Subject: foldable quadcopter with a gimbal camera, 800 a year

Our field teams search for missing people, watch fires and patrol power lines. They walk the last kilometres with everything on their backs. We need a foldable observation quadcopter with a gimbal camera, about 800 a year.

Ready to fly but without payload, it should weigh 4 kg. Folded, with propellers and battery in place, it must go into our carrying case, which measures 500 x 350 x 300 mm inside. One person has to make it ready and change its battery in the field without tools.

Without payload it must stay up for 90 minutes at its most economical speed. Now and then it carries up to 4 kg under the body: a radio relay, a medical pack or a rope. Fifteen minutes in the air are enough for that, but the mounting must hold the load at 3 g. Our workshop builds a carrier for each kind of load, so give us fixed points under the belly and about 15 W of supply.

The camera needs a daylight zoom, a night view, a wide view and a distance reading. It has to look anywhere from straight down to 30 degrees above the horizon, and 40 degrees to each side, without turning the aircraft. The picture must stay level while the aircraft leans 10 degrees any way.

The teams fly in rain, and on days of up to 35 °C. They land on grass, gravel and car roofs.

Please tell us plainly where you can't meet a figure.

**Design reasoning**

**What 4 kg and 90 minutes ask for**

I start from a mass budget: body with electronics 950 g, four arms with legs and stators 880, four rotors 540, gimbal 480 and battery 1,680. That makes 4,530 g. With the payload the aircraft weighs 8.5 kg, or 84 N. Four rotors of 38 N at full thrust give 152 N, 1.8 times that weight, which leaves enough to climb and steer while the pack is well charged.

At 10 m/s I estimate 170 W of induced power, 75 W of blade drag and 20 W of body drag. Through motors of 83 %, plus 30 W of electronics, that is 350 W. Ninety minutes then take 525 Wh.

**Big discs at two heights**

Low power needs disc area. The motors stand 387 mm apart fore and aft. Four equal discs that just clear each other would be 387 mm across and sweep 0.47 m². Instead I put the front motor seats 106 mm above the ground and the rear ones at 68. Discs of 418 mm in front and 380 mm behind may then overlap by about 11 mm in plan, and they sweep 0.50 m².

The price is a close pass at the nose. The front rotors' axes lie 263 mm from the centre plane, and the blade tips clear the nose's edge by 6.5 mm.

**Folding past each other**

Arms that come off would suit the case too, but they need plugs for the motor leads and can be lost. Hinged arms keep their leads. The rear arms fold forward by 102 degrees first, and the front ones then fold back over them by 120. The blades swing on 5 mm pins, up to 94 degrees each way, and lie back along the arms.

**Holding an arm open without a lock**

A locking sleeve or latch is one more thing to forget before take-off. I use a spring detent that presses the arm against a hard stop. A ridge cam sits in a vee with 45 degree flanks under 210 N of spring force. At about 7 mm radius that gives 1.5 N m without friction, twice the motor's peak torque of 0.76 N m.

The hinges also lean across the arms, by 2 degrees in front and 4 behind, so thrust itself presses the arms open. In front that adds 253 mm x sin 2°, about 9 N mm for each newton. The rotors don't share this lean, because it would work against their drag torque and weaken yaw control.

Can, pin, spring, slider and cam form a cartridge that is closed on the bench. The 210 N stays inside it, and no one fits a loaded spring in the aircraft.

**Arms and body as moulded beams**

Full thrust bends a front arm with 38 N x 0.253 m = 9.6 N m. A carbon tube would carry that, but needs a bonded fitting at each end: eight bonds an aircraft, 6,400 a year. I mould knuckle, beam and motor seat in one piece of PA6-GF30, with side walls of 1.3 to 1.8 mm and about 2 mm above and below. A cover welded on the trailing side closes the box over the leads. Metal sleeves in the seat take the motor screws' preload, which plastic would lose by creep.

The body is two halves of the same nylon, welded along the ends of their ribs. A strut and a tie join the front forks; a floor, a fan wall and a cross bar join the rear ones. Sharp rib roots would crack first, so the mould drawing must give them a radius of 0.5 mm; the model shows them sharp. I estimate 42 MPa in a rear knuckle at full thrust. Moist PA6-GF30 breaks at about 110 MPa in a short pull, but fatigue and heat lower that, so the knuckle's life is still to be worked out and tested.

**Rotors without gears**

A direct-drive motor of 500 rpm/V gives 0.019 N m/A: 0.48 N m at a lasting 25 A and 0.76 at 40 A. With the payload a rotor needs at most 0.42 N m. A front propeller needs about 0.73 at full thrust, so the peak margin is only 4 %. A rear one must turn at 9,600 rpm for 38 N, but with the cells at 3 V the motors stay below 500 x 18 = 9,000, so full thrust is missed on a low pack. Two 685 bearings, 20 mm apart between centres, carry the shaft.

**A pack that breathes**

Common cylindrical cells of about 260 Wh/kg would weigh 2.1 kg for 540 Wh. Twelve semi-solid pouch cells, six in series and two in parallel, weigh 1.54 kg with their protection board. They stand in four stacks with 2.2 mm gaps.

With the payload I reckon on 32 A a cell. That is 12 x 32² x 0.0035 ohm = 43 W of heat, and 25 Ah / 64 A = 23 minutes. A 40 mm fan draws air down through the gaps. I expect the cells to rise 25 K in 20 minutes, which means 60 °C on a 35 °C day.

That is the usual limit of such cells, and they mustn't run empty in the air either. So the flight board lands the aircraft at 58 °C or at 10 % of charge, whichever comes first. At 58 °C the fan carries off 0.85 W/K x 23 K = 20 W. The other 23 W warm the cells, which take about 1,500 J/K, by 0.9 K a minute, so 2 minutes are left to come down. Ten per cent is 54 Wh, and with the payload 2.5 Ah / 64 A = 2.3 minutes.

The pack slides in from the tail on to a floating connector, and two side latches hold it.

**Looking down, up and aside**

A two-axis gimbal is lighter, but the aircraft would have to turn for every look aside. I use three axes: yaw 45 degrees each way, roll 40 each way, and pitch from 120 down to 45 up. The pitch travel beyond the working range takes up the aircraft's lean.

The motors are bought, with hollow shafts for the leads, and give 0.05 N m. Even if all 480 g hung on one axis, that would hold it 10 mm out of balance. Four silicone dampers carry the gimbal. If they tear, two posts with wide washers catch it after 3.5 mm.

The camera is a milled 6061 case with a sealed front. Behind its windows sit a zoom, a night and a wide-angle camera and a laser rangefinder. An image processor lies against its back wall through a soft thermal pad.

**Payload points**

Four M3 inserts, 76.6 x 47 mm apart, stand beside the belly plate. The load belongs between the front two, close to the middle of the rotors. A load hung exactly there puts 59 N on each of those two at 3 g, and hardly anything on the rear two. A fused socket gives 1 A at 21.6 V.

**Rain and leads**

The motors are open for cooling, so water gets in. Their windings are varnished, and 3 mm drains facing aft empty the legs and the rear beams. The fan can draw spray past the cells and boards too; they need a protective coating, which isn't specified yet. All arm leads run inside the beams and round the back of the knuckles. The rear leads have two bights in the beam, because folding winds them up.

**Processes at 800 a year**

Shells, arms, legs, blades and battery housings are moulded, with 1 in 100 draft and slides where a fork or seat needs them. Hinge seats are reamed afterwards, since a mould can't hold their fit. Gimbal links, motor bases and hinge parts are turned or milled. Deck and damper plate are cut by laser. The optics carrier, full of undercut frames, is sintered from PA12.

**Building and servicing it**

Motors, legs and cartridges are finished first. The body is welded, the arms go into their forks, and each cartridge is pressed in from above. The deck follows with its boards hanging below it, so their leads are plugged through the open belly. For service the chin and the belly plate come off first; then eight screws release the belly shell, which carries no leads. Nose, chin, gimbal and top covers close the aircraft.

**Check against the brief**

- Mass 4 kg: missed. The budget gives 4.5 kg.
- Case 500 x 350 x 300 mm: met by layout, at about 430 x 280 x 265 mm folded.
- Ready without tools, battery too: met by design; the handling is to be tested.
- 90 minutes: missed. With 54 Wh kept for landing, 486 / 350 = 1.39 h, or 83 minutes, by calculation. To be tested.
- 4 kg for 15 minutes: 22.5 Ah / 64 A = 21 by calculation, but only about 18 on a 35 °C day, when the cells reach 58 °C and the aircraft lands. To be tested.
- Payload at 3 g: 118 N in all, and up to 59 N on one insert. To be pull-tested, together with the belly shell and its eight screws.
- Relay, medical pack or rope under the body: missed for any load deeper than the 26.5 mm under the belly plate's ribs. It has to hang on a line, and the hook for that is still to be worked out.
- 15 W supply: met, with 21.6 W, and still 18 W when the cells are down to 3 V.
- Zoom, night and wide views and distance: met, with one module each.
- Camera angles and 10 degrees of lean: the axes reach them all, as 30 + 10 upward is within 45. But at 40 degrees aside the line of sight runs through a front propeller's disc from about 15 degrees up, so a clear view is missed in the two upper corners.
- Rain and 35 °C: to be tested. Cells at 60 °C are the hot spot.
- Grass, gravel and car roofs: to be tested. The lowest post under the tail stands only 18 mm above level ground, and the camera, when tilted 45 degrees, only 13.

Weak spots: the 6.5 mm at the nose, the thin peak torque margin, and a belly only 30 mm above the ground, so a deep load must hang on a line.

Eight points are open, and all but 3 and 4 hold up the release. The model that follows has none of the changes named here:

1. Measure the nose gap at full thrust with the front arms pulled forward. If it can close, the front blades must be shorter, which costs flight time.
2. A line needs a hook that the pilot can open when it snags. Its control is to be worked out, and its weight comes off the payload.
3. Ask the buyer whether 4.5 kg and 83 minutes will do. A pack 530 g lighter would last little more than an hour.
4. Ask whether the pilot may turn the aircraft for the two upper corners.
5. Measure thrust and torque on a stand, down to 18 V. If they fall short with the payload, the motors need another winding or a larger stator.
6. Coarse gravel can strike post and camera. Lengthen the legs, or shorten the post and park the camera level for landing.
7. Work out and test the rear knuckle's life under repeated load, moist and hot. If it is too short, the knuckle needs thicker walls.
8. Specify the protective coating for the boards and the cells' contacts.

design.py (build123d, millimetres) builds the pieces and their assembly, and ends with product, the parts list, where each made piece names the folder of its shop programs. Its other words: bodies: what moves as one, the first standing still; joins: how the copies of a body hold; joints: a tree, each at 0 in the pose drawn; stops: copies that meet at the end of a range; followers: pushed along until they touch; springs: their two ends; cables: drawn only; order: each copy with the way it comes from, and how far; show: about six seconds of the product at work; yearly: how many are made in a year; spec: the ratings, loads, sizes and flows of such a product; drives: what moves each axis; tools: tool points with their payload; balances: it walks, flies, swims or balances. Part 1 of 5:

FILE: design.py
"""Sibiryachok-5 folding quadcopter with a three-axis camera gimbal. The nose points to -y, the left side is +x."""

import math
from functools import cache

from build123d import *


# Body
WALL, THIN_WALL, ROOF_WALL, BODY_WALL, RIB_T = 1.5, 1.3, 1.1, 1.4, 2.2
DRAFT, RIB_ROOT_X = 0.01, 45  # mouldings taper 1 in 100 a side; the body's ribs have their sizes at RIB_ROOT_X
BELLY_Z, SPLIT_Z, RIM_Z, TAIL_SPLIT_Z = 30, 57.5, 154, 51
NOSE_Y, NOSE_JOINT_Y, BULKHEAD_Y, ROOF_JOINT_Y, FORK_Y, TAIL_Y = -216, -101, -66, -37, 87, 124
SEAM = 0.2
BAY_HALF = 33
# y, and the half widths at the belly, the crease, the side and the lip
HULL = [(-102, 38.5, 41, 42, 44), (BULKHEAD_Y, 40.5, 42.5, 43.5, 46.5), (-20, 42.5, 44.5, 45.5, 48), (12, 43, 45, 46, 48), (FORK_Y, 42, 44, 45, 46.5), (TAIL_Y, 40, 42.5, 43, 44.5)]
FRONT_EDGE = [(-75, SPLIT_Z), (-93, 104), (NOSE_JOINT_Y, 128), (NOSE_JOINT_Y, RIM_Z)]
# y, the underside's edge (x, z), the cheek's crease (x, z), the half width at the rim
NOSE = [(NOSE_Y, 20, 140, 39, 148, 47), (-195, 30, 139, 44, 146, 49.5), (NOSE_JOINT_Y - SEAM, 41, 127, 50, 136, 58)]
# y, the half width at the rim, the shoulder (x, z), the crown's edge (x, z)
ROOF = [(NOSE_Y, 47, 44, 162, 19, 171), (-195, 49.5, 46.5, 163, 20, 172), (NOSE_JOINT_Y, 58, 56, 168, 24, 178), (-92, 66.5, 61, 167, 24, 178), (-80, 70.5, 64, 166, 25, 178), (-66, 69.5, 64, 167, 25, 178), (-52, 58, 56, 166, 25, 177), (ROOF_JOINT_Y, 48, 47, 164, 25, 176), (12, 48, 47.5, 162, 24, 173), (FORK_Y, 46.5, 45.5, 161, 23, 170), (TAIL_Y, 44.5, 43.5, 160, 22, 168)]
# z, and the plan of the front hinge's shoulder there
SHOULDER = [
    (100, [(39, -91), (55, -90), (62, -86), (66.5, -78), (66, -67), (62, -57), (39, -54)]),
    (116, [(39, -96), (57, -94), (64, -88.5), (68, -79), (67.5, -68), (63.5, -58), (39, -54)]),
    (136, [(39, NOSE_JOINT_Y), (60, -97), (66.5, -91), (70.5, -80), (69.5, -67), (60, -56), (39, -48)]),
    (RIM_Z, [(39, NOSE_JOINT_Y), (58, NOSE_JOINT_Y + 0.4), (66.5, -92), (70.5, -80), (69.5, -66), (58, -52), (39, -24)]),
]
# The wedge under it runs on into the fairing's point: y, and the x and z at which it leaves the side wall; it rises WEDGE_RISE outward, from a blend
WEDGE, WEDGE_RISE, WEDGE_BLEND = [(-102, 41.5, 104.5), (-76, 42.9, 107), (-37, 44.6, 114.5), (12, 46, 122)], 0.3, 4
FAIRING = [(-60, 54, 116), (-25, 49.5, 119.5), (9, 45.8, 122)]  # y, and its edge's x and z
SHOULDER_LIP, SHOULDER_WALL, CHEEK_T, SEAT_RING_D, EAR_BOSS_D = 0.9, 1.8, 3, 24, 7
# z, and the plan of the tail there, from the side wall round to the middle
BOWL = [
    (BELLY_Z, [(40, 92), (52, 98), (56, 104), (55, 111), (49, 118), (35, 127), (18, 132), (0, 133)]),
    (35, [(41, 89.5), (60, 95.5), (64, 104), (63, 113), (56, 121), (39, 131), (19, 135), (0, 136)]),
    (43, [(42, 87.5), (65.5, 93.5), (69, 103), (67, 114), (60, 123), (41, 133), (20, 137), (0, 138)]),
    (TAIL_SPLIT_Z, [(43, FORK_Y - 0.5), (68, 92.5), (71, 103), (69, 114), (62, 124), (42, 134), (20, 138), (0, 139)]),
]
REAR_FORK = [(41, FORK_Y - 1), (67.5, 92.5, 2), (71.5, 103, 14), (69.5, 116, 8), (60, 122.5, 8), (41, TAIL_Y)]
REAR_CHEEK_TOP, REAR_STOP_Y, REAR_NOTCH_Y, REAR_WINDOW_Y, REAR_POST = 16.5, 116.4, 121, (88.5, 112), (49, 112, 113)  # the post: its outer x, its front y and its top
# The front forks are joined by a flanged strut above and a tie below; the rear ones by the battery's floor and the cross bar
STRUT_Y, STRUT_Z, FRONT_TIE_Y, CHEEK_X = -88, 146.6, -84.3, 40
HALF_PINS, HALF_PIN_D, HALF_PIN_L = [(-85.4, 149.2), (87.2, 53.6)], 2.4, 3  # they set the body's halves to each other for the weld
LEAD_WAYS = [(12, 26.5, -77), (5, 16.5, -80.5)]  # through the tie: diameter, x and y
BELLY_SCREWS = [(37, -55), (37.5, -3), (37.5, 65)]
DECK_SCREWS = [(36, y) for _, y in BELLY_SCREWS]
BELLY_HEAD_Z, TAIL_HEAD_Z = 37, 43
TAIL_SCREW = (52, 94)
DRAIN, PAYLOAD_POINTS, PAYLOAD_INSERT_D = (37.5, 11), [(38.3, -27), (38.3, 20)], 4
CHIN_SCREW, CHIN_HEAD_Y, CHIN_PORT = (38.4, 53.8), -67.5, (27.5, 53.8)
CHIN_SCOOP = [(29, 38.5, -67.2, -67.1, 7), (36, 39.2, -67.8, -67.3, 7), (42, 39.8, -70.3, -68.4, 6), (46.5, 40.3, -75, -71, 4), (50, 40.6, -84, -76, 2.5), (52, 40.7, -92, -84, 2)]  # z, half width, the back in the middle and at the sides, and the corner
CHIN_POCKETS = [(21.8, 56, [(-68.3, 42.5), (-72.5, 46.5), (-75.2, 49.5)]), (37, 49.6, [(-67.4, 43.5), (-70, 47.6)])]  # half width, top, and the floor's y and z
LUG_Z, LUG_TIP, LUG_SCREW_UP, LUG_SCREW_DOWN = (138, 143.8), (-128, -118, 141), (39, -112), (39, -123)  # the lug's thin tip: from, to and top
ROOF_SCREW_UP, LINER_SCREW_UP = (51, -107), (20.5, -205.5)
ROOF_SCREWS_DOWN, COVER_SCREW_DOWN, LINER_SCREW_DOWN = [(37.5, -183), (37, -67)], (38.5, 118), (37, -150)
COVER_SCREW_SIDE, COVER_HEAD_X = (14, 149), 46.3
LINER_WAIST_Z = 130  # the liner's mould parts here
HATCH_Y, HATCH_SCREW, HATCH_BOSS, BELLY_SPRUE_Y = (97, 131), (9, 116), 5.6, 108
NOSE_LAMP_Z, BROW_Y = 157, NOSE_Y + 4
SHOULDER_VENTS = [(60, 122), (60, 126.5), (60, 131)]
NOSE_DRAIN, LINER_PORT = (35.5, -163), (25, 64)
GUIDE_Z, GUIDE_GAP_Y, RAIL_X = 100, 34, 32
PILOT, CLEAR, HEAD_ROOM = 1.7, 2.5, 5  # holes for the 2.2 tapping screws
PILOT_BIG, CLEAR_BIG, HEAD_ROOM_BIG = 2.3, 3.3, 6.2  # and for the 2.9 ones
INSERT_D, INSERT_L = 3.5, 4

# Inside the body
DECK_Z, DECK_T, DECK_HALF, DECK_Y = 73, 1.52, 39.5, (-63.5, 84)
DECK_TOP = DECK_Z + DECK_T
STANDOFF_L, STANDOFF_D = 8, 4.2
BOARDS_Z = DECK_TOP - STANDOFF_L
BOARD_T, STACK_PITCH = 1.6, 30.5
POWER_Y, ESC_Y, FLIGHT_Y = -38, 11, 60
POWER_SIZE, POWER_PITCH, FLIGHT_SIZE, LAMP_SIZE = (56, 46), (48, 38), (48, 44), (9, 16)
LAMP_T, LAMP_LEAD_AT = 1, 4.5
# The plugs on the boards: place, turn and JST series with its ways; and where each kind of supply plug has its plus and its minus. No two voltages share a kind
POWER_PLUGS = {"battery": (0, 19, 0, "XH2"), "flight": (-13, 19, 0, "GH3"), "computer": (13, 19, 0, "PH4"), "gimbal": (14, -19, 0, "XH3"), "radio": (-24.5, -3.5, 90, "PH3"), "payload": (-24.5, -11.7, 90, "PH2"),
               "fan": (24.5, -3.7, -90, "GH2"), "rear left lamp": (-24.5, 11.9, 90, "GH2"), "front left lamp": (-24.5, 4.7, 90, "GH2"), "rear right lamp": (24.5, 11.9, -90, "GH2"),
               "front right lamp": (24.5, 4.7, -90, "GH2"), "nose lamp": (24.5, -11.2, -90, "GH2")}
FLIGHT_PLUGS = {"motors": (0, -18, 0, "GH8"), "power": (-20.5, -6.5, -90, "GH3"), "receiver": (-20.5, 4.5, -90, "GH6"), "computer": (20.5, -5.5, 90, "GH4"), "compass": (20.5, 5.5, 90, "GH5"),
                "radio": (-5, 18, 180, "GH4"), "pack": (5.5, 18, 180, "GH4")}
PLUG_POLES = {"XH2": [(-1.25, 0), (1.25, 0)], "XH3": [(-2.5, 0), (0, 0)], "PH2": [(-1, 0), (1, 0)], "PH3": [(-2, 0), (0, 0)], "PH4": [(-1, 0), (1, 0)],
              "GH2": [(-0.625, -1.7), (0.625, -1.7)], "GH3": [(-1.25, -1.7), (0, -1.7)]}
GEL_NECK = 3.2
# The motors' sockets hang from the speed controller, back to back, with their three poles one above the other
MOTOR_PLUG, MOTOR_PLUG_X, MOTOR_PLUG_Z, MOTOR_SOCKET_L, POLE_PITCH, POLE_D, POLE_L = (8, 19, 10), 24, 51, 12, 5.5, 3.5, 7
SOCKET_Z, SOCKET_SCREW_X, CONNECTOR = 88, 25, (38, 12)
# The pack's push, up to 60 N, goes through the bushes' lips into two washers as wide as they are, and their screws: the socket gives 0.4
SOCKET_SEAT_Y, FLOAT_BUSH_D, FLOAT_NECK, FLOAT_BORE, FLOAT_LIP, SOCKET_FLANGE_T, SOCKET_WASHER_T = -70.3, 8, 5.5, 2.7, 1.2, 1.6, 0.8
FLOAT_BUSH_L = 2 * FLOAT_LIP + SOCKET_FLANGE_T
PLUG_Y, PLUG_L, CONNECTOR_GAP, BLADE_L, GUIDE_PIN_X, GUIDE_PIN_D, GUIDE_PIN_L = -70, 10.2, 1.5, 7.5, 15.5, 3.5, 10
COMPUTER_SCREW = (23.5, 9)
CROSS_BAR_Y, CROSS_BAR_H, FLOOR_T, LEDGE = (FORK_Y - 3, 100), 3, 2.6, (38, 1.2)
RADIO_Y, RADIO_SCREW, RADIO_Z = 80, (24, 91), 46
# A payload's plug, 10 long, stands inside the belly; its two leads leave aft through the rear cover's grooves
PAYLOAD_Y, PAYLOAD_Z, PAYLOAD_SOCKET, PAYLOAD_OPENING, PAYLOAD_GROOVE, PAYLOAD_LEAD = 123, 41, (10, 5, 8), (20, 6.8), (4, 9, 2), (24, 54.5)
FAN_Y, FAN_Z, FAN_SIZE, FAN_T, FAN_PITCH, FAN_BORE, FAN_HUB = 112.5, 52, 40, 10, 32, 37.4, 21
VENT_W, VENT_XS = 3.6, range(3, 34, 6)
GNSS_Y, GNSS_Z, GNSS_SCREW_X = 0, 160, 17
HARNESS_X, FRONT_TIE, REAR_TIE_Y = 29.1, (-70, 114), 91  # where each arm's leads are tied to the shell
TIE_LOOP, TIE_T, TIE_W, TIE_HEAD, TIE_BASE = ((-2.4, 0), (2.4, 0), 4), 1, 2.5, (5, 3.6, 4.7), (9.5, 2)
NOSE_LEADS = (20.7, -80)  # the leads to the nose rise here, between the battery socket and its screws
SLEEVE_L, GLUE_PLAY, LEAD_SEAL = 3, 0.05, (1.1, 5.6)

# Belly plate
PLATE_HALF, PLATE_Y, PLATE_T = 33.5, (-61, 59), 2.5
RIB_W, RIB_H, RIB_PITCH, RIB_MIDDLE_Y = 2, 3.5, 5.2, 10
PLATE_SCREWS = [(20.5, -55.5), (19, 54.5)]
DOWN_LENS_Y, DOWN_LENS_D, DOWN_LENS_H, DOWN_BORE = -50, 16, 5.5, 12
DOWN_RING_D = 21.5
RANGE_Y, RANGE_D, RANGE_WINDOW_D, RANGE_SEAT_D, RANGE_BORE = 46, 21, 18, 18.2, 15
PLATE_POCKETS, PLATE_POCKET_DEPTH = [(-30, 30, -40, -4), (-30, 30, 24, 36), (-30, -12, -51, -30), (12, 30, -51, -30), (-30, -12.5, 26, 49), (12.5, 30, 26, 49)], 1.5

# Arms. Beam rows: distance from the hinge, half width, top, crease, bottom. Walls: the wall at each row; flanges: below and above; seam: the y of the cover's weld
FRONT = dict(hinge=(56, -78, 131), heading=-35, droop=11, lean=-2, fold=120, reach=253, seat=106, cant=0, knuckle=26, blade=209, cup=25, screws=[(-11.7, 11.7), (-11.7, -11.7)], screw_z=-19, channel=-10.5, foot=(9, 20.5), waist=0, ears=170, ridge=0.55, keel=0.62,
             beam=[(16.5, 10, 11.2, -6, -11.2), (40, 10, 16.5, -6, -12.5), (75, 10, 21, -5, -12), (160, 9.5, 25.5, 2.5, -4), (236, 9, 27, 7.5, 2)], walls=(1.8, 1.6, 1.3, 1.3, 1.3), flanges=(2, 2), seam=4, ribs=(60, 125, 190))
REAR = dict(hinge=(57, 103, 69), heading=17.5, droop=-4, lean=4, fold=-102, reach=203.5, seat=68, cant=3, knuckle=21.5, blade=190, cup=22, screws=[(-12.5, 12.5), (-12.5, -12.5)], screw_z=-16, channel=-9, foot=(12, 13.5), waist=3, ears=50, ridge=0.3, keel=0.55,
            beam=[(16.5, 10, 10, -4, -18), (42, 10, 9.5, -5, -23), (112, 9.5, 3.5, -11, -24.5), (184, 8.5, -2.5, -16, -26)], walls=(1.6, 1.6, 1.3, 1.3), flanges=(2, 2.2), seam=1.6, ribs=(55, 100, 145))
ENDS = {"front": FRONT, "rear": REAR}
CROWN = 0.12  # a beam's ridge and keel fall this much to each side of the parting
# An arm is a box beam: its trailing side is a cover, welded on, and the wires run inside it
COVER_START, COVER_END, COVER_RIB_T, TONGUE_L, TONGUE_PLAY, BEAM_RUN_ON = 18.2, 3.2, 1.2, 2, 0.2, 2.4
COVER_STEP = [(-21.5, -1.8), (-24.6, -1.8), (-27.8, 4), (-35.7, 40)]  # the cover's end, round the motor's seat
NECK_ROOM, NECK_ROOM_HALF, WIRE_CHANNEL = [(15.7, -7), (20.2, -3)], 7, (-9.2, 4.5)  # the neck's pocket in two steps: end and floor; the way under the motor: its inner end and half width
LIMITER_D, LIMITER_HOLE, LIMITER_HEAD, MOTOR_PILOT_H = 4.8, 4.76, (6, 0.8), 1.2  # metal sleeves carry the motor screws' preload through the seat
KNUCKLE_HALF, NECK_HALF, NECK_L, FORK_PLAY = 11.2, 10, 17.5, 0.3
BARREL_D, KEY_RIB, WIRE_WAY_HALF, CORED_BORE = 21.5, [(7.4, -7.6), (12.1, -3.1), (12.1, 3.1), (7.4, 7.6)], 4.4, 17.4
KEYWAY_FLOOR, KEY_RIB_Z, KEY_RIB_RUN_OUT = -4, -5, 1  # the keyway is blind: the ring below it carries the thrust's moment, and the rib runs out to pass the rear fork's stop
ROOT_SLOT = [(-5, 4.5, 1.2), (-5, 1.9, 1.2), (6.5, 1.5, 5), (12, -6, 5), (19, -6, 3.4), (19, 2, 4), (10, 4.5, 12)]  # in the front of the rear knuckle
BUMP_AT, SEAM_AT, SCOOP, SCOOP_Z = 83, 42, [(15, -14), (15, -5.5), (24, -5.5, 6), (31.8, -14)], -13
POD_D, SEAT_D, SEAT_T, BAND_H, LEG_WALL, LEG_TAPER_Z = 46.5, 45, 4, 9.5, 1.2, -16
POD_BORE, SPIGOT_Z, SEAT_HOLE, MOTOR_ROOM_H, SLANT = 39, -13.5, 9, 14, 0.27  # cones of this slant leave a mould that opens along the hinge or the leg
LEG_BOSS_D, POD_BOSS_D, POD_BOSS_L, LEG_FLOOR = 8.6, 5, 9, 3
FOOT, FOOT_PAD, FOOT_PAD_T, FOOT_PAD_OUT, FOOT_T = (17, 30), (12, 24), 1.5, 0.7, 1.6
LEG_LAMP, LEG_TILT = (17, -25), 14  # a leg leaves its mould at this angle to the motor's axis
RAIL_AT, RAIL_T, RAIL_TOP, COMPASS_BELOW, COMPASS = 3.7, 1.2, 8, 26, (10, 12, 2.5)  # lamp and compass lie on two rails in the leg
ANTENNA_D, ANTENNA_L, ANTENNA_SOCKET = 5, 36, (7.6, 7)
ARM_DRAIN_D, ARM_DRAIN_SILL, BEAM_DRAIN_AT = 3, 0.2, 46  # rain that comes in through a motor leaves aft, at the floor of each leg and at the low point of the rear beams
LEAD_BIGHT = [(11.5, 0), (16, 9), (29, 9), (33.5, 0)]  # along and across from a rib: a rear arm winds its leads on its barrel as it folds, and draws on this slack in its beam

# Fold cartridge. Heights are from the knuckle's middle
CAN_D, CAN_PRESS, CAN_MOUTH_D, CAN_PLAY, CAN_BORE, CAN_Z, CAN_TOP, CAN_FLOOR = 18, 0.05, 18.5, 0.05, 15.2, -10.7, 18.7, 2.2
CAN_KEY_W, CAN_KEY_R, CAN_KEY_BLEND, CAN_KEY_Z, CAN_SLOT_W, CAN_SLOT_Z = 5, 10.9, 2, KEYWAY_FLOOR + 0.5, 4.1, 5.5
CAM_D, CAM_NOSE, CAM_BLEND, CAM_SPIGOT_Z, CAM_ROOT_R = 15.1, 1, 1.6, 17, 0.381
CAM_FLANGE_Z, CAM_FLANGE_T, CAM_EARS, CAM_EAR_HOLE = 19, 2, [(12.5, 5.2), (12.5, -5.2)], 2.7
SLIDER_D, SLIDER_FLAT, SLIDER_EAR_W, SLIDER_EAR_R, SLIDER_BLEND, SLIDER_BORE = 15, 5.5, 4, 8.8, 1.7, 6.1
SLIDER_ROOT, VEE_DEPTH, VEE_RELIEF, VEE_ANGLE, CAM_PRELOAD = 2.2, 4.2, 2.4, 21, 10  # two 90 degree vees, one for the open arm and one for the folded
# 45 N/mm and 210 N as fitted: 1.5 N m on the open stop without friction, twice the motor's braking torque, rising to 1.9 as the arm gives way
HINGE_SPRING_L, HINGE_SPRING_FREE, HINGE_SPRING_D, HINGE_WIRE, HINGE_COILS = 17.4, 22.1, 14.8, 2.3, 3.25
BUSH_D, BUSH_L, BUSH_FLANGE_D, BUSH_FLANGE_T = 8, 4, 12, 1
HINGE_PIN_D, HINGE_HEAD_D, HINGE_PIN_PLAY, HINGE_PIN_Z, HINGE_SEAT_Z, HINGE_PIN_TOP, HINGE_CLIP = 6, 10, 0.03, -15.8, -16.3, 23, (5, 11, 0.7)
HINGE_SPRING_Z, HINGE_HEAD_Z, HINGE_CLIP_Z = CAN_Z + CAN_FLOOR, CAN_Z - BUSH_FLANGE_T, CAM_FLANGE_Z + CAM_FLANGE_T
SLIDER_Z, FORK_FLOOR, FORK_CEILING = HINGE_SPRING_Z + HINGE_SPRING_L, HINGE_HEAD_Z - 0.05, KNUCKLE_HALF + FORK_PLAY
RIDGE_AXIS_Z = SLIDER_Z + SLIDER_ROOT + SLIDER_D / 2 * math.sin(math.radians(CAM_PRELOAD)) + CAM_NOSE * math.hypot(1, math.cos(math.radians(CAM_PRELOAD)))

# Rotor motor. Heights are from its seat
MOTOR_D, BASE_FLOOR, BASE_CONE_H, BASE_H, BASE_BORE = 50, 4, 7, 10.3, 45.4
TUBE_D, TUBE_H, SHOULDER_D, STATOR_Z, STATOR_D, STATOR_H = 14, 27, 16, 11, 42, 16
BEARING_D, BEARING_W, BEARING_STEP_D, CLIP_ROOM_D, CLIP_ROOM_H = 11, 5, 9.8, 16, 2
MOTOR_PCD, BASE_VENT_AT, BASE_VENT_D = 25, 14, 7
BASE_SLOT_Z, BASE_SLOT_W, BASE_SLOT_L, BASE_SLOT_R = 5.2, 4.2, 19, 20
RING_Z, RING_H, RING_BORE, RING_CHAMFER = 10.8, 20.2, 46, 0.3
CAP_Z, CAP_TOP, CAP_TOP_D, CAP_VENTS = 28.5, 39, 42, 6
CAP_BOSS, CAP_RECESSES = (8.5, 19), [(43, 4), (43, 7), (40, 8.5)]  # diameter and depth
BASE_GROOVE, BASE_GROOVE_Z = (35.8, 44), 1.5
SHAFT_D, SHAFT_END, HUB_BORE, SHAFT_HEAD_H = 5, 0.2, 7, 1.5
SHAFT_HEAD_D = HUB_BORE - 0.08  # centres the hub
CLIP_GROOVE_D, CLIP_D, CLIP_T = 3.2, 7, 0.6
END_FLOAT = 0.1
CLIP_TOP = CLIP_ROOM_H - END_FLOAT
PRESS, SEAT_PRESS, RING_PRESS = 0.03, 0.01, 0.075
FULL_THRUST = 38  # newtons a rotor
PAYLOAD_KG = 4

# Propeller. Blade rows: radius, leading edge, trailing edge, pitch angle, thickness, thickness at the edges
HUB_W, HUB_T, HUB_BLOCK_H, HUB_BLOCK_HALF, HUB_SCREW_X = 13, 4, 3.25, 9.5, 6
# At full thrust a blade pulls 1,000 N at most: 15 MPa across its eye and 33 on its pin
PIVOT_X, PIVOT_D, PIVOT_PLAY, PIVOT_L, PIVOT_DEPTH, ROOT_D, ROOT_T, CONING = 18, 5, 0.2, 12, 3.1, 16, 6, 0.02
BLADE_ROOT = [(26, 8, -8, 0, ROOT_T, ROOT_T), (31, 9, -9.5, 7, 4.4, 2.6), (38, 10.5, -12.5, 14, 3.3, 1.2), (49, 12, -19, 18, 2.8, 0.9), (60, 12, -18.5, 17, 2.7, 0.9)]
BLADE_SPAN = [(0.44, 12, -16, 13.5, 2.4, 0.9), (0.64, 11.5, -13, 11, 2.1, 0.9), (0.84, 10.5, -9.5, 8.5, 1.8, 0.9), (0.95, 9.5, -7.5, 7.5, 1.5, 0.9), (1, 4.5, -7, 7, 1.3, 0.9)]  # at shares of the tip's radius
BLADE_HEADINGS = (-123, -54, -50, -130)
HUB_H = 2 * (HUB_T + HUB_BLOCK_H)
BLADE_Z = CAP_TOP + HUB_T + ROOT_T / 2
BLADE_FOLD = 180 - math.degrees(math.atan2(HUB_W / 2, PIVOT_X - HUB_BLOCK_HALF) + math.asin(ROOT_D / 2 / math.hypot(HUB_W / 2, PIVOT_X - HUB_BLOCK_HALF)))

# Gimbal
YAW_Y, YAW_Z, PITCH_Y, PITCH_Z = -167, 133, -172, 64
SERVO_D, SERVO_L, SERVO_BORE, SERVO_ROTOR_PCD, SERVO_STATOR_PCD = 32, 11, 5, 16, 26
PILOT_D, PILOT_PLAY, STATOR_PILOT_H, ROTOR_PILOT_H, PILOT_DEPTH = 8, 0.03, 0.8, 2, 1.5
LINK_W, LINK_T, LINK_BLEND, YOKE_T, YOKE_END_D, GROOVE_W, GROOVE_DEPTH = 20, 5, 5, 4, 34, 3, 2.5
COLLAR_D, COLLAR_TOP_D, COLLAR_BORE, COLLAR_H, COLLAR_FLOOR, IDLER_T = 44, 37, 33, 4, 1, 3.2
IDLER_BEARING, IDLER_FLOAT, IDLER_PILOT_D, JOURNAL_TOP = (8, 16, 5), 2.1, 18, 9.7
# Stops, 3 degrees past each axis's range: the pin's diameter, length, radius and angle
YAW_STOP, ROLL_STOP, PITCH_STOP = (3, 18, 18.5, 70), (3, 20, 20, 78), (2, 8, 12.5, 217.5)
# The camera works from straight down to 30 degrees up; the rest of its pitch steadies it while the aircraft tilts
YAW_RANGE, ROLL_RANGE, PITCH_RANGE, STOP_PAST, STOP_PLAY, STOP_SLOT_DEPTH = (-45, 45), (-40, 40), (-120, 45), 2, 0.4, 5
M2_CLEAR, M2_SINK, M3_CLEAR = 2.2, 4.5, 3.2
DAMPER_PLATE_T, DAMPER_H, DAMPER_NECK, DAMPER_AT, LINER_T, LINER_BACK_T = 2.28, 10, 5, (22, 19), 1.5, 1.1
CONTROLLER_SCREW_X = 20
DROP_POSTS, DROP_POST_D, DROP_POST_H, DROP_HOLE_D, DROP_WASHER = [(0, -21), (0, 25.5)], 6, 15, 10, (15, 1)
DAMPER_PLATE_Z = YAW_Z + SERVO_L
CEILING_Z = DAMPER_PLATE_Z + DAMPER_PLATE_T + DAMPER_H

# Camera. Places on its face are x and z from the pitch axis
CAMERA, CAMERA_WALL, CAMERA_THICK_WALL, CAMERA_CORNER_R, CAMERA_EDGE_R = 72, 1.5, 2, 12, 1
FACE_T, BROW_H, BEZEL_H, FACE_SCREW_AT = 3.5, 2, 5, 32.7
GASKET_T, GASKET_GAP = 0.6, 0.5  # as cut, and as the face's screws squeeze it
ZOOM, ZOOM_D, NIGHT, NIGHT_D = (-15, 16), 35, (-19, -19), 23
RANGER, WIDE = (9, 29, -1, 33), (-4, 26, -27, -7)
WINDOW_T, WINDOW_LAP, WINDOW_SURROUND = 1.1, 1.5, (1.2, 0.5)  # a step round the three smaller windows: width and depth
FIN_ROWS, FIN_GROOVES, FIN_PITCH, FIN_SLOTS, FIN_W, FIN_DEPTH = [(-32, -19), (-8, 8), (22, 31)], (-14, 14), 7.3, 9, 2.5, 0.8
CARRIER_SCREWS_SIDE, CARRIER_SCREW_BELOW = [(-12, 30.5), (-12, -30.5), (16, -30.5)], (14.5, 17.8)
HALF = CAMERA / 2
CASE_Y = -HALF + FACE_T + GASKET_GAP
YOKE_X = HALF + COLLAR_FLOOR + SERVO_L
YOKE_BAR_Y = 55
ROLL_FACE_Y = PITCH_Y + YOKE_BAR_Y + LINK_T + SERVO_L

# With the payload a cell gives 32 A, and the pack makes 43 W. The fan draws 1 litre a second down between the stacks of cells, through slots in lid and floor:
# 0.85 W/K, and the cells rise 25 K in that 20 minute flight, to 60 C on a 35 C day
CELL, CELLS_A_STACK, STACKS, STACK_GAP = (5.7, 170, 60), 3, 4, 2.2
PACK_VENT, VENT_ROWS, VENT_PITCH, PROTECTION_BOARD = (7, 15), 8, 21, (24, 100)
PACK_HALF, PACK_WALL, PACK_Y, PACK_Z, PACK_END_Y = 39.5, 1, (-63, 117), (77, 147), 137
PACK_PLAY, KEEPER_X, PACK_NOTCH_W = 0.5, 40.3, 8
CELLS_Y, CELLS_TOP, PLUG_SEAT_Y = -58, PACK_Z[0] + PACK_WALL + CELL[2], -61.3
CELL_STACK = CELLS_A_STACK * CELL[0]
PROTECTION_Y = CELLS_Y + 4
LATCH_Z, LATCH_HALF, LATCH_TRAVEL, LATCH_X, LATCH_SPRING_X, LATCH_LUGS = 128, 5, 3.5, 28, 14, (33.5, 37.5)
LATCH_SPRING_L, LATCH_SPRING_FREE, LATCH_SPRING_D, LATCH_WIRE = 17, 21, 5, 0.6
PACK_SCREWS = [(20, 84), (20, 142)]
LID_RIBS = (-29, -9.7, 9.7, 29)
BUTTON_Z, BUTTON_D, BUTTON_L, BUTTON_TRAVEL, BUTTON_LEAD_X, TAIL_WALL = 104, 12, 12, 1.5, 6.5, 1.6

ADD, CUT = Mode.ADD, Mode.SUBTRACT
HERE = Location()
FLIP = Rot(180, 0, 0)


# Sketches

def outline(points, r=0):
    """A polygon with corners of radius r; a point's third number is its own radius."""
    runs = []
    for k, p in enumerate(points):
        at, radius = Vector(p[0], p[1]), p[2] if len(p) > 2 else r
        a, b = ((Vector(q[0], q[1]) - at).normalized() for q in (points[k - 1], points[(k + 1) % len(points)]))
        half = math.radians(a.get_angle(b)) / 2
        back = radius / math.tan(half)
        runs.append([at + a * back, at + (a + b).normalized() * (radius / math.sin(half) - radius), at + b * back] if radius else [at])
    edges = []
    for run, following in zip(runs, runs[1:] + runs[:1]):
        if len(run) == 3:
            edges.append(Edge.make_three_point_arc(*run))
        if (run[-1] - following[0]).length > 1e-6:
            edges.append(Edge.make_line(run[-1], following[0]))
    return Face(Wire(edges))


def rect(x0, x1, y0, y1, r=0):
    return outline([(x0, y0), (x1, y0), (x1, y1), (x0, y1)], r)


def centred(w, h, r=0, x=0, y=0):
    return rect(x - w / 2, x + w / 2, y - h / 2, y + h / 2, r)


def disc(d, x=0, y=0):
    return Face(Wire.make_circle(d / 2, Plane((x, y, 0))))


def discs(d, spots):
    return [disc(d, x, y) for x, y in spots]


def slot(a, b, w):
    """A slot of width w with round ends about a and b."""
    turn = math.degrees(math.atan2(b[1] - a[1], b[0] - a[0]))
    return Pos(*a) * Rot(0, 0, turn) * rect(-w / 2, math.dist(a, b) + w / 2, -w / 2, w / 2, w / 2)


def polar(r, angle):
    return r * math.cos(math.radians(angle)), r * math.sin(math.radians(angle))


def circle_of(pcd, count, start=0):
    return [polar(pcd / 2, start + 360 * k / count) for k in range(count)]


def sector(r0, r1, a, b):
    """The part of a ring between the angles a and b."""
    inner, outer = ([polar(r, t) for t in (a, (a + b) / 2, b)] for r in (r0, r1))
    return Face(Wire([Edge.make_three_point_arc(*inner), Edge.make_line(inner[2], outer[2]), Edge.make_three_point_arc(*outer[::-1]), Edge.make_line(outer[0], inner[0])]))


def paired(spots):
    return [(s * x, y) for x, y in spots for s in (1, -1)]


def four(w, h, y=0):
    return paired([(w / 2, y - h / 2), (w / 2, y + h / 2)])


def whole(half):
    """A half outline on +x, and its mirror image."""
    return list(half) + [(-p[0], *p[1:]) for p in half[::-1] if p[0]]


def inset(points, wall):
    """An anticlockwise polygon with each side moved in by wall."""
    out = []
    for k, p in enumerate(points):
        at = Vector(*p)
        a, b = (at - Vector(*points[k - 1])).normalized(), (Vector(*points[(k + 1) % len(points)]) - at).normalized()
        moved = at + Vector(-a.Y - b.Y, a.X + b.X) * (wall / (1 + a.dot(b)))
        out.append((moved.X, moved.Y))
    return out


def across(axis, at):
    """The sketch plane square to an axis. Its coordinates are x, y for z; y, z for x; x, z for y."""
    return {"z": Plane.XY.offset(at), "x": Plane.YZ.offset(at), "y": Plane.XZ.offset(-at)}[axis].location


# Features

def pad(faces, a, b, axis="z", at=HERE, mode=ADD):
    """Extrudes sketches from a to b along an axis of the frame at."""
    frame = Plane(at)
    way = {"x": frame.x_dir, "y": frame.y_dir, "z": frame.z_dir}[axis]
    extrude([at * across(axis, a) * f for f in (faces if isinstance(faces, list) else [faces])], b - a, dir=way, mode=mode)


def cut(faces, a, b, axis="z", at=HERE):
    pad(faces, a, b, axis, at, CUT)


def spin(profile, places=(HERE,), mode=ADD):
    """Revolves a profile of (r, z) about the z of each place."""
    add([place * Solid.revolve(across("y", 0) * outline(profile), 360, Axis.Z) for place in places], mode=mode)


def facets(rows, axis, at=HERE, mode=ADD):
    """A ruled loft through rows of (place along the axis, sketch)."""
    loft([at * across(axis, place) * face for place, face in rows], ruled=True, mode=mode)


def shrunk(points, by, r=0):
    """A polygon of either hand with each side moved in; its corners keep their centres."""
    turn = sum(a[0] * b[1] - a[1] * b[0] for a, b in zip(points, points[1:] + points[:1]))
    moved = inset([p[:2] for p in points], math.copysign(1, turn) * by)
    radii = [p[2] if len(p) > 2 else r for p in points]
    return outline([(*p, radius and radius - by) for p, radius in zip(moved, radii)])


def box(x0, x1, y0, y1):
    return [(x0, y0), (x1, y0), (x1, y1), (x0, y1)]


def taper(points, root, tip, axis="z", r=0, mode=ADD, size_at=None):
    """A prism with draft, thinner towards its tip; the points hold at its root, or at size_at."""
    less = lambda at: DRAFT * (at - (root if size_at is None else size_at)) * math.copysign(1, tip - root)
    facets([(at, shrunk(points, less(at), r)) for at in (root, tip)], axis, mode=mode)


def cones(d, spots, root, tip, axis="z", mode=ADD, draft=DRAFT):
    """Round bosses or core pins with draft, d across at their roots."""
    r, way = d / 2, -1 if axis == "y" else 1
    spin([(0, 0), (r, 0), (r - draft * abs(tip - root), way * (tip - root)), (0, way * (tip - root))], [across(axis, root) * Pos(*p) for p in spots], mode)


def drilled(holes):
    """Holes from a jig, as (place, diameter, depth): each place lies on the face, its z pointing out."""
    for place, d, depth in holes:
        cut(disc(d), -depth, 0, at=place)


def sunk_holes(places, depth):
    """Countersunk holes for ISO 10642 M2; each place lies on the face, its z pointing out."""
    spin([(0, 0), (M2_SINK / 2, 0), (M2_CLEAR / 2, (M2_CLEAR - M2_SINK) / 2), (M2_CLEAR / 2, -depth), (0, -depth)], places, CUT)


def facing(axis, way, at, spots):
    """Places at spots of the plane square to an axis, their z pointing along it (way 1) or against it."""
    turn = FLIP if way == (1 if axis == "y" else -1) else HERE
    return [across(axis, at) * Pos(u, v) * turn for u, v in spots]


# Frames of the arms

def hinge_of(arm):
    """In the arm's coordinates: the fold's axis is its z, the beam runs along its x. It leans so that thrust presses the arm on its open stop."""
    return Rot(0, arm["droop"], 0) * Rot(arm["lean"], 0, 0)


def seat_of(arm):
    """The front rotors stand upright, and the rear ones are canted along their arms. None leans with its hinge, which would work against its drag torque in yaw."""
    return Pos(arm["reach"], 0, arm["seat"] - arm["hinge"][2]) * Rot(0, arm["cant"], 0)


def pod_of(arm):
    """The motor's seat in the hinge's coordinates, which are those of the arm's mouldings."""
    return hinge_of(arm).inverse() * seat_of(arm)


def leg_of(arm):
    return seat_of(arm) * Rot(0, 0, -arm["heading"])


def place_of(arm):
    return Pos(*arm["hinge"]) * Rot(0, 0, arm["heading"])


def can_of(arm):
    """The cartridge's can and slider: on the open stop, the first vee lies CAM_PRELOAD short of the cam's ridge."""
    return hinge_of(arm) * Rot(0, 0, arm["ears"] + 90 + math.copysign(VEE_ANGLE + CAM_PRELOAD, arm["fold"]))


def cam_of(arm):
    return hinge_of(arm) * Rot(0, 0, arm["ears"])


def floor_of(arm):
    """In the leg's coordinates: the middle of the foot on the ground."""
    leg = place_of(arm) * leg_of(arm)
    middle = (leg * Pos(*arm["foot"], -arm["seat"])).position
    return leg.inverse() * Pos(middle.X, middle.Y, 0)


def antenna_of(arm):
    return Pos((floor_of(arm) * Pos(0, 0, FOOT_PAD_T + FOOT_T + 1)).position) * Rot(LEG_TILT, 0, 0)


def rails_of(side=1):
    """In a left (1) or right leg's coordinates: the rails' face, at the lamp."""
    return Pos(LEG_LAMP[0], 0, LEG_LAMP[1]) * Rot(side * LEG_TILT, 0, 0) * Rot(0, math.degrees(DRAFT), 0)


def on_side(place, side):
    """A place on the left side, or its mirror image on the right (side -1)."""
    p = Plane(place)
    flip = lambda v: (side * v.X, v.Y, v.Z)
    return Plane(flip(p.origin), flip(p.x_dir), flip(p.z_dir)).location


# Body shells

def hull_rows():
    """Half sections of the body between the split and the rim."""
    return [(y, outline([(0, SPLIT_Z), (crease, SPLIT_Z), (side, 62), (side, 148), (lip, 152), (lip, RIM_Z), (0, RIM_Z)])) for y, _, crease, side, lip in HULL]


def hull_room(wall, top=RIM_Z + 1):
    return [(y, outline([(-1, SPLIT_Z - 1), (crease - wall, SPLIT_Z - 1), (side - wall, 62), (side - wall, top), (-1, top)])) for y, _, crease, side, _ in HULL]


def bowl_face(points, wall=0, front=FORK_Y):
    """The tail's plan, both halves."""
    ring = inset(whole(points), wall) if wall else whole(points)
    first, last = ring[1], ring[-2]
    corners = [last, ring[-1], (ring[-1][0] + 8, front), (ring[0][0] - 8, front), ring[0], first]
    return Face(Wire([Edge.make_spline([Vector(*p) for p in ring[1:-1]], parameters=list(range(len(ring) - 2))), *(Edge.make_line(a, b) for a, b in zip(corners, corners[1:]))]))


def shoulder_face(plan, wall=0):
    """With a wall: the room inside, which is open towards the middle."""
    if wall:
        moved = inset([(0, plan[0][1]), *plan, (0, plan[-1][1])], wall)[1:-1]
        plan = [(plan[0][0] - 3, moved[0][1]), *moved[1:-1], (plan[-1][0] - 3, moved[-1][1])]
    corners = [plan[-2], plan[-1], plan[0], plan[1]]
    return Face(Wire([Edge.make_spline([Vector(*p) for p in plan[1:-1]], parameters=list(range(len(plan) - 2))), *(Edge.make_line(a, b) for a, b in zip(corners, corners[1:]))]))


def under_wedge(lift=0):
    """Cuts away what lies under the shoulder's wedge."""
    sections = []
    for y, x, z in WEDGE:
        z, far = z + lift, 80
        steep, knee, end = (x - 1.5, z - WEDGE_BLEND), (x + WEDGE_BLEND, z + WEDGE_RISE * WEDGE_BLEND), (far, z + WEDGE_RISE * (far - x))
        corners = [knee, end, (far, 90), (30, 90), (30, steep[1] - 1), steep]
        blend = Edge.make_tangent_arc(Vector(*knee), Vector(-1, -WEDGE_RISE), Vector(*steep))
        sections.append(across("y", y) * Face(Wire([blend, *(Edge.make_line(a, b) for a, b in zip(corners, corners[1:]))])))
    loft(sections, mode=CUT)


def fork_of(arm):
    return place_of(arm) * hinge_of(arm)


def on_fork(arm, height, x, y):
    """The z, at x and y, of the plane that lies square to a hinge at that height."""
    plane = Plane(fork_of(arm)).offset(height)
    return plane.origin.Z - ((x - plane.origin.X) * plane.z_dir.X + (y - plane.origin.Y) * plane.z_dir.Y) / plane.z_dir.Z


def in_plan(place, *point):
    return tuple((place * Pos(*point)).position)[:2]


def ear_spots(arm, height):
    return [in_plan(place_of(arm) * cam_of(arm), x, y, height) for x, y in CAM_EARS]


@cache
def cam_seat(arm_name):
    """The ring and the two bosses that carry a hinge's cam."""
    arm = ENDS[arm_name]
    z = arm["hinge"][2] + CAM_FLANGE_Z
    with BuildPart() as seat:
        cones(SEAT_RING_D, [in_plan(fork_of(arm), 0, 0, CAM_FLANGE_Z - 2)], z - 10, z + 5)
        cones(EAR_BOSS_D, ear_spots(arm, CAM_FLANGE_Z - 2), z - 10, z + 5)
        if arm is FRONT:  # it joins the shoulder's walls
            x, y = in_plan(fork_of(arm), 0, 0, CAM_FLANGE_Z - 2)
            taper([(x + 1, y - 11), (x + 3, y - 17), (x + 16, y - 17), (x + 16, y + 10), (x + 1, y + 10)], z - 10, z + 5)
            taper(box(x - 18, x - 10, y + 1.5, y + 8.5), z - 10, z + 5)
        pad(disc(60), FORK_CEILING + 1, CAM_FLANGE_Z, at=fork_of(arm), mode=Mode.INTERSECT)
    return seat.part


@cache
def fork_pins(arm_name):
    """The mould's pins that core a fork's seats for the drills, and the way of the can's key."""
    arm = ENDS[arm_name]
    at, z = fork_of(arm), arm["hinge"][2]
    top, key = z + CAM_FLANGE_Z + 6, place_of(arm) * can_of(arm) * Pos(0, 0, (FORK_CEILING + CAM_FLANGE_Z) / 2)
    with BuildPart() as pins:
        cones(CAN_D - 1.1, [in_plan(at, 0, 0, (FORK_CEILING + CAM_FLANGE_Z) / 2)], top, z + FORK_CEILING - 4)
        for x, y in ear_spots(arm, CAM_FLANGE_Z - 2):
            cones(2.4, [(x, y)], top, on_fork(arm, CAM_FLANGE_Z - INSERT_L, x, y))
        taper([in_plan(key, x, y, 0) for x, y in box(5, CAN_KEY_R + 1.3, -CAN_KEY_W / 2 - 1.9, CAN_KEY_W / 2 + 1.9)], top, z + FORK_CEILING - 4)
        if arm is FRONT:
            cones(HINGE_HEAD_D - 0.8, [in_plan(at, 0, 0, HINGE_PIN_Z + 2.3)], top, z + HINGE_SEAT_Z + 0.2)
            cones(3.4, [(60.8, -82.6)], top, z + HINGE_SEAT_Z - 0.7)  # these two take out lumps
            cones(2.4, [(64, -90.2)], top, z + FORK_CEILING + 0.5)
        pad(cam_flange(0.3), CAM_FLANGE_Z, CAM_FLANGE_Z + 9, at=place_of(arm) * cam_of(arm))
    return pins.part


def flank(arm, angle, low=FORK_FLOOR):
    """Room for an arm's root at one end of its fold: the flank that it leaves is the stop."""
    cut(rect(0, 45, low, FORK_CEILING), -NECK_HALF, NECK_HALF, "y", fork_of(arm) * Rot(0, 0, angle))


def rib(points, tip=-1, r=0):
    """Leaves a rib of this section in the body's room, from the side wall in to tip."""
    taper(points, 80, tip, "x", r, CUT, RIB_ROOT_X)


def folded_arm_way(wall=0):
    """The front fork behind the knuckle: its ceiling is level across, and its back follows the folded arm's flank."""
    at, start = fork_of(FRONT) * Rot(0, 0, FRONT["fold"]), BULKHEAD_Y - 0.3 + wall / 2
    ceiling = on_fork(FRONT, FORK_CEILING, RIB_ROOT_X - 2, BULKHEAD_Y) + wall
    with BuildPart() as way:
        taper([(start, 105), (-25, 105), (-25, ceiling + 9), (start, ceiling)], 85, 38, "x", size_at=RIB_ROOT_X)
        pad(outline([(-10, -45), (60, -45), (60, NECK_HALF + wall), (16 + wall, NECK_HALF + wall), (11, NECK_HALF + 4.5 + wall), (-10, NECK_HALF + 4.5 + wall)]), FORK_FLOOR - wall, 40, at=at, mode=Mode.INTERSECT)
    return way.part


@cache
def shoulder_room(wall):
    with BuildPart() as room:
        facets([(z + (z == RIM_Z), shoulder_face(plan, wall)) for z, plan in SHOULDER], "z")
        under_wedge(wall)
    return room.part


def tail_vents():
    return [box(TAIL_Y - 3, TAIL_Y + 1, z, z + 4.5) for z in (59, 65.8)]

@cache
def body_room():
    mouth, guide, front = PACK_Z[1] + PACK_WALL + PACK_PLAY, PACK_HALF + PACK_PLAY, fork_of(FRONT)
    back, sill = BULKHEAD_Y + RIB_T, DECK_Z - 0.6
    with BuildPart() as lower_cheek:
        pad(rect(-40, 40, -40, 40), FORK_FLOOR - 2.4, FORK_FLOOR, at=front)
        cup = HINGE_HEAD_D / 2 + 2  # round the pin's seat
        pad(outline([(-cup, 1 - cup, 5), (20, -cup - 4), (20, cup + 4), (-cup, cup - 1, 5)]), HINGE_SEAT_Z - 2.2, FORK_FLOOR, at=front * Rot(0, 0, -FRONT["heading"]))
        pad(outline([(57.5, -102), (80, -102), (80, -40), (57.5, -40), (57.5, -69), (50.5, -71), (50.5, -83), (57.5, -86)]), 100, 117)
        pad(rect(57.5, 80, -70, -40), 100, 118.5)
        pad(rect(42.5, 80, -102, -40), 100, 130, mode=Mode.INTERSECT)
    with BuildPart() as sill_ahead:
        level = on_fork(FRONT, FORK_FLOOR + 0.6, 42.5, -91.5)
        facets([(x, rect(-102, -91.5 - lean, 100, level)) for x, lean in ((42.5, 0), (80, 0.5))], "x")
        cut(rect(-40, 40, -40, 40), -40, FORK_FLOOR - 1, at=front)
    with BuildPart() as upper_cheek:
        pad(rect(-40, 40, -40, 40), FORK_CEILING, 40, at=front)
        pad(rect(41.5, 80, -102, -20), 130, 160, mode=Mode.INTERSECT)
    with BuildPart() as shoulder:
        add(shoulder_room(SHOULDER_WALL))
        add([lower_cheek.part, sill_ahead.part, upper_cheek.part, folded_arm_way(2.4)], mode=CUT)
        cut(outline([(-56, 90), (0, 90), (0, 160), (-45, 160), (-45, 143), (-52, 134), (-56, 134)]), -80, 80, "x")
        facets([(y, outline([(x, z), (41, z + 0.5 * (x - 41)), (41, z - WEDGE_RISE * (x - 41))])) for y, x, z in ((-59, 50, 114.8), (-33, 46, 118))], "y")  # in the fairing
    with BuildPart() as room:
        facets(hull_room(BODY_WALL), "y")
        pad(rect(-1, CHEEK_X, CROSS_BAR_Y[0] - 1, TAIL_Y), TAIL_SPLIT_Z - 1, SPLIT_Z)
        add(shoulder.part)
        cut(outline([(CHEEK_X, DECK_Y[1] + 1), (44.5, DECK_Y[1] - 8), (60, DECK_Y[1] - 8), (60, TAIL_Y + 1), (CHEEK_X + 1, TAIL_Y + 1), (CHEEK_X, TAIL_Y - 2)]), TAIL_SPLIT_Z - 2, 83.4)  # the rear fork's cheek
        taper(box(REAR_POST[1] + 2, TAIL_Y - 2.5, 84.5, REAR_POST[2] - 2), 38, REAR_POST[0] - 2, "x")  # the post is hollow
        rib([*[(y - 3, z) for y, z in FRONT_EDGE[:-1]], (NOSE_JOINT_Y - 3, 160), (NOSE_JOINT_Y + RIB_T, 160), *[(y + RIB_T, z) for y, z in FRONT_EDGE[2::-1]], (FRONT_EDGE[0][0] + 5, 50), (FRONT_EDGE[0][0] - 3, 50)], BAY_HALF)  # frame round the gimbal bay
        # The bulkhead has a window for the battery's socket and one for the air
        for low, high, tip in ((sill, SOCKET_Z - 7.6, -1), (SOCKET_Z + 7.6, 104, -1), (142, 160, -1), (sill, 100, CONNECTOR[0] / 2 + 2), (sill, 160, 24)):
            rib(box(BULKHEAD_Y, back, low, high), tip)
        rib(box(SOCKET_SEAT_Y - 0.2, back - 0.6, SOCKET_Z - 3, SOCKET_Z + 3), CONNECTOR[0] / 2 + 2.5)
        x, y = ROOF_SCREWS_DOWN[1]
        rib(box(y - 2.7, back - 0.6, RIM_Z - 9, 160), x - 3)
        rib([(STRUT_Y, STRUT_Z), (BULKHEAD_Y + 1, STRUT_Z), (BULKHEAD_Y + 1, STRUT_Z + 2.4), (STRUT_Y + RIB_T, STRUT_Z + 2.4), (STRUT_Y + RIB_T, RIM_Z - 0.5), (STRUT_Y, RIM_Z - 0.5)])
        # The tie reaches to the bay's liner, so that the air from the inlets above it goes through the pack
        rib(box(FRONT_TIE_Y - 0.4, BULKHEAD_Y + 1, GUIDE_Z - RIB_T / 2, GUIDE_Z + RIB_T / 2))
        rib(box(-90, BULKHEAD_Y + 1, GUIDE_Z - RIB_T / 2, GUIDE_Z + RIB_T / 2), BAY_HALF)
        # Floor, fan wall and cross bar make a frame that carries the rear arms' bending from fork to fork; the floor leads the battery on to the deck
        rib([(DECK_Y[1] + 0.1, DECK_TOP - FLOOR_T), (TAIL_Y + 2, DECK_TOP - FLOOR_T), (TAIL_Y + 2, DECK_TOP - 0.9), (TAIL_Y - 3, DECK_TOP + 0.1), (DECK_Y[1] + 0.1, DECK_TOP + 0.1)])
        rib(box(CROSS_BAR_Y[0] - 2, CROSS_BAR_Y[1], TAIL_SPLIT_Z - 3, TAIL_SPLIT_Z + CROSS_BAR_H))
        rib(box(FAN_Y - 0.3, FAN_Y + RIB_T, TAIL_SPLIT_Z - 3, DECK_TOP - 1))
        rib(box(FAN_Y + 1, FAN_Y + 5.2, FAN_Z + FAN_PITCH / 2 - 3.2, DECK_TOP - 1), FAN_PITCH / 2 - 3)
        pad(disc(FAN_BORE, 0, FAN_Z) & rect(-1, 30, TAIL_SPLIT_Z - 1, 80), FAN_Y - 1, FAN_Y + 6, "y")
        rib(box(TAIL_Y - 1.8, TAIL_Y + 3, TAIL_SPLIT_Z - 3, DECK_TOP - 1))  # tail wall, with the air's outlets
        for vent in tail_vents():
            taper(vent, -1, 34, "x")
        rib([(TAIL_Y - 11, mouth - 0.1), (TAIL_Y - 3, mouth - 0.1), (TAIL_Y + 2, mouth + 2), (TAIL_Y + 2, 160), (TAIL_Y - 2.2, 160), (TAIL_Y - 2.2, mouth + 2.4), (TAIL_Y - 11, mouth + 2.4)])  # tie over the battery's mouth
        x, y = COVER_SCREW_DOWN
        rib(box(y - 2.7, y + 5, mouth + 1, 160), x - 3)
        for y, z in HALF_PINS:
            rib(box(y - 2.6, y + 2.6, z - 2.6, z + 2.6))
        cut([outline([(guide, a), (50, a), (50, b), (guide + 2.5, b), (guide, b - 8)]) for a, b in ((-62, GUIDE_GAP_Y - 4), (GUIDE_GAP_Y + 4, REAR_POST[1]))], GUIDE_Z - 0.6, GUIDE_Z + 0.6)  # battery guides
        cut([rect(LEDGE[0], 50, a, b) for a, b in ((BULKHEAD_Y + 1, GUIDE_GAP_Y - 3), (GUIDE_GAP_Y + 3, DECK_Y[1] + 1))], DECK_Z - LEDGE[1], DECK_Z)  # the deck's edges lie on these, and no air passes
        for x, y in BELLY_SCREWS:
            rib([(y - 3.3, SPLIT_Z - 3), (y + 3.3, SPLIT_Z - 3), (y + 3.3, SPLIT_Z + 4.5), (y + 2.4, SPLIT_Z + 6.5), (y + 2.4, DECK_Z + 0.05), (y - 2.4, DECK_Z + 0.05), (y - 2.4, SPLIT_Z + 6.5), (y - 3.3, SPLIT_Z + 4.5)], x - 3.7)
        cut(disc(9, *COVER_SCREW_SIDE) & rect(0, 30, 0, RIM_Z - 1), COVER_HEAD_X - 2, 50, "x")
        cut(outline([(KEEPER_X, PACK_Y[1] - 4), (44, PACK_Y[1] - 10), (44, TAIL_Y + 1), (KEEPER_X + 1, TAIL_Y + 1), (KEEPER_X, TAIL_Y - 1)]), REAR_POST[2] - 1.5, LATCH_Z + LATCH_HALF + 5)  # the latch's keeper
    return room.part


@cache
def shoulder_pocket(wall):
    """The hollow in the shoulder's top, which the roof covers."""
    rim = SHOULDER[-1][1]
    with BuildPart() as pocket:
        facets([(z, shoulder_face(rim, wall + lean)) for z, lean in ((RIM_Z + 1, 0), (138, 0.6))], "z")
        taper([(41.5 + wall, -97.6 + wall), (90, -97.6 + wall), (90, -44), (43 + wall, -44), (41.5 + wall, -70)], RIM_Z + 2, 137, mode=Mode.INTERSECT)
        cut(rect(-50, 50, -50, 50), -20, FORK_CEILING + CHEEK_T * wall / SHOULDER_WALL, at=fork_of(FRONT))
        add(Pos(0, -1.5 * wall) * folded_arm_way(wall), mode=CUT)
    return pocket.part


@cache
def rear_notch():
    """Open ahead and outward, with a stop for each end of the fold on its floor, and a window for the leads in its back."""
    at, (near, far) = fork_of(REAR), REAR_WINDOW_Y
    floor = lambda y: on_fork(REAR, FORK_FLOOR, RIB_ROOT_X + 2, y)
    step = floor(REAR_STOP_Y) + 6.5
    with BuildPart() as stops:
        taper(box(REAR_STOP_Y, 140, 50, step), 38, 80, "x", size_at=RIB_ROOT_X)
        taper(box(FORK_Y - 2, near + 2, 50, floor(near) + 5), 38, 50, "x", size_at=RIB_ROOT_X)
        for angle in (0, REAR["fold"]):
            flank(REAR, angle, -30)
    with BuildPart() as notch:
        taper([(75, floor(75)), (REAR_NOTCH_Y, floor(REAR_NOTCH_Y)), (REAR_NOTCH_Y, 95), (75, 95)], 80, CHEEK_X - 1, "x", size_at=RIB_ROOT_X + 2)
        pad(rect(58.5, 80, REAR_NOTCH_Y - 1, 130), step - 1, 95)
        cut(rect(-60, 60, -60, 60), FORK_CEILING, 60, at=at)
        cut([outline([(30, 70), (45.3, 70), (45.3, near), (30, near + 0.2)]), outline([(30, far), (43.6, far + 0.2), (43.2, 130), (30, 130)])], 40, 100)
        add(stops.part, mode=CUT)
    return notch.part


@cache
def body_pins():
    """What the mould's lower slide cores: holes for inserts and screws, the tail's rim, the rear fork's lower cheek and the payload socket's seat."""
    with BuildPart() as pins:
        pad(discs(INSERT_D, BELLY_SCREWS), SPLIT_Z - 1, SPLIT_Z + 6)
        pad(disc(INSERT_D, *TAIL_SCREW), TAIL_SPLIT_Z - 1, SPLIT_Z)
        pad(disc(PILOT, *RADIO_SCREW), RADIO_Z - 1, RADIO_Z + 6.5)
        taper(box(PAYLOAD_LEAD[0] - 1.5, PAYLOAD_LEAD[0] + 1.5, FAN_Y - 1, FAN_Y + 3), TAIL_SPLIT_Z - 1, PAYLOAD_LEAD[1] + 1.5)
        cones(HINGE_HEAD_D - 2, [in_plan(fork_of(REAR), 0, 0, -15)], TAIL_SPLIT_Z - 1, SPLIT_Z + 1)
        taper([(-1, 127.4), (7, 127.4), (7, TAIL_Y + 0.3), (53, TAIL_Y - 0.2), (53, 126.3), (41, 132.3), (20, 136.2), (-1, 137.2)], TAIL_SPLIT_Z - 1, SPLIT_Z - 1.8)
        taper([(43, 106), (48, 106), (52, 112), (62, 112), (66, 106), (68.5, 106), (67, 113.5), (61.5, 121.5), (43, 121.5)], TAIL_SPLIT_Z - 1, SPLIT_Z - 3)
        taper([(44, 118.2), (63.3, 118.2), (61.3, 120.6), (44, 120.6)], SPLIT_Z - 4, SPLIT_Z + 4)
        taper(box(-1, PAYLOAD_SOCKET[0] / 2 + 0.15, PAYLOAD_Y - PAYLOAD_SOCKET[1] / 2 - 0.15, PAYLOAD_Y + PAYLOAD_SOCKET[1] / 2 + 0.15), PAYLOAD_Z + 1, PAYLOAD_Z + PAYLOAD_SOCKET[2])
        taper(box(-1, PAYLOAD_SOCKET[0] / 2 - 1, PAYLOAD_Y - PAYLOAD_SOCKET[1] / 2 - 0.05, TAIL_Y - 1.9), PAYLOAD_Z + 2, TAIL_SPLIT_Z + 2)
    return pins.part
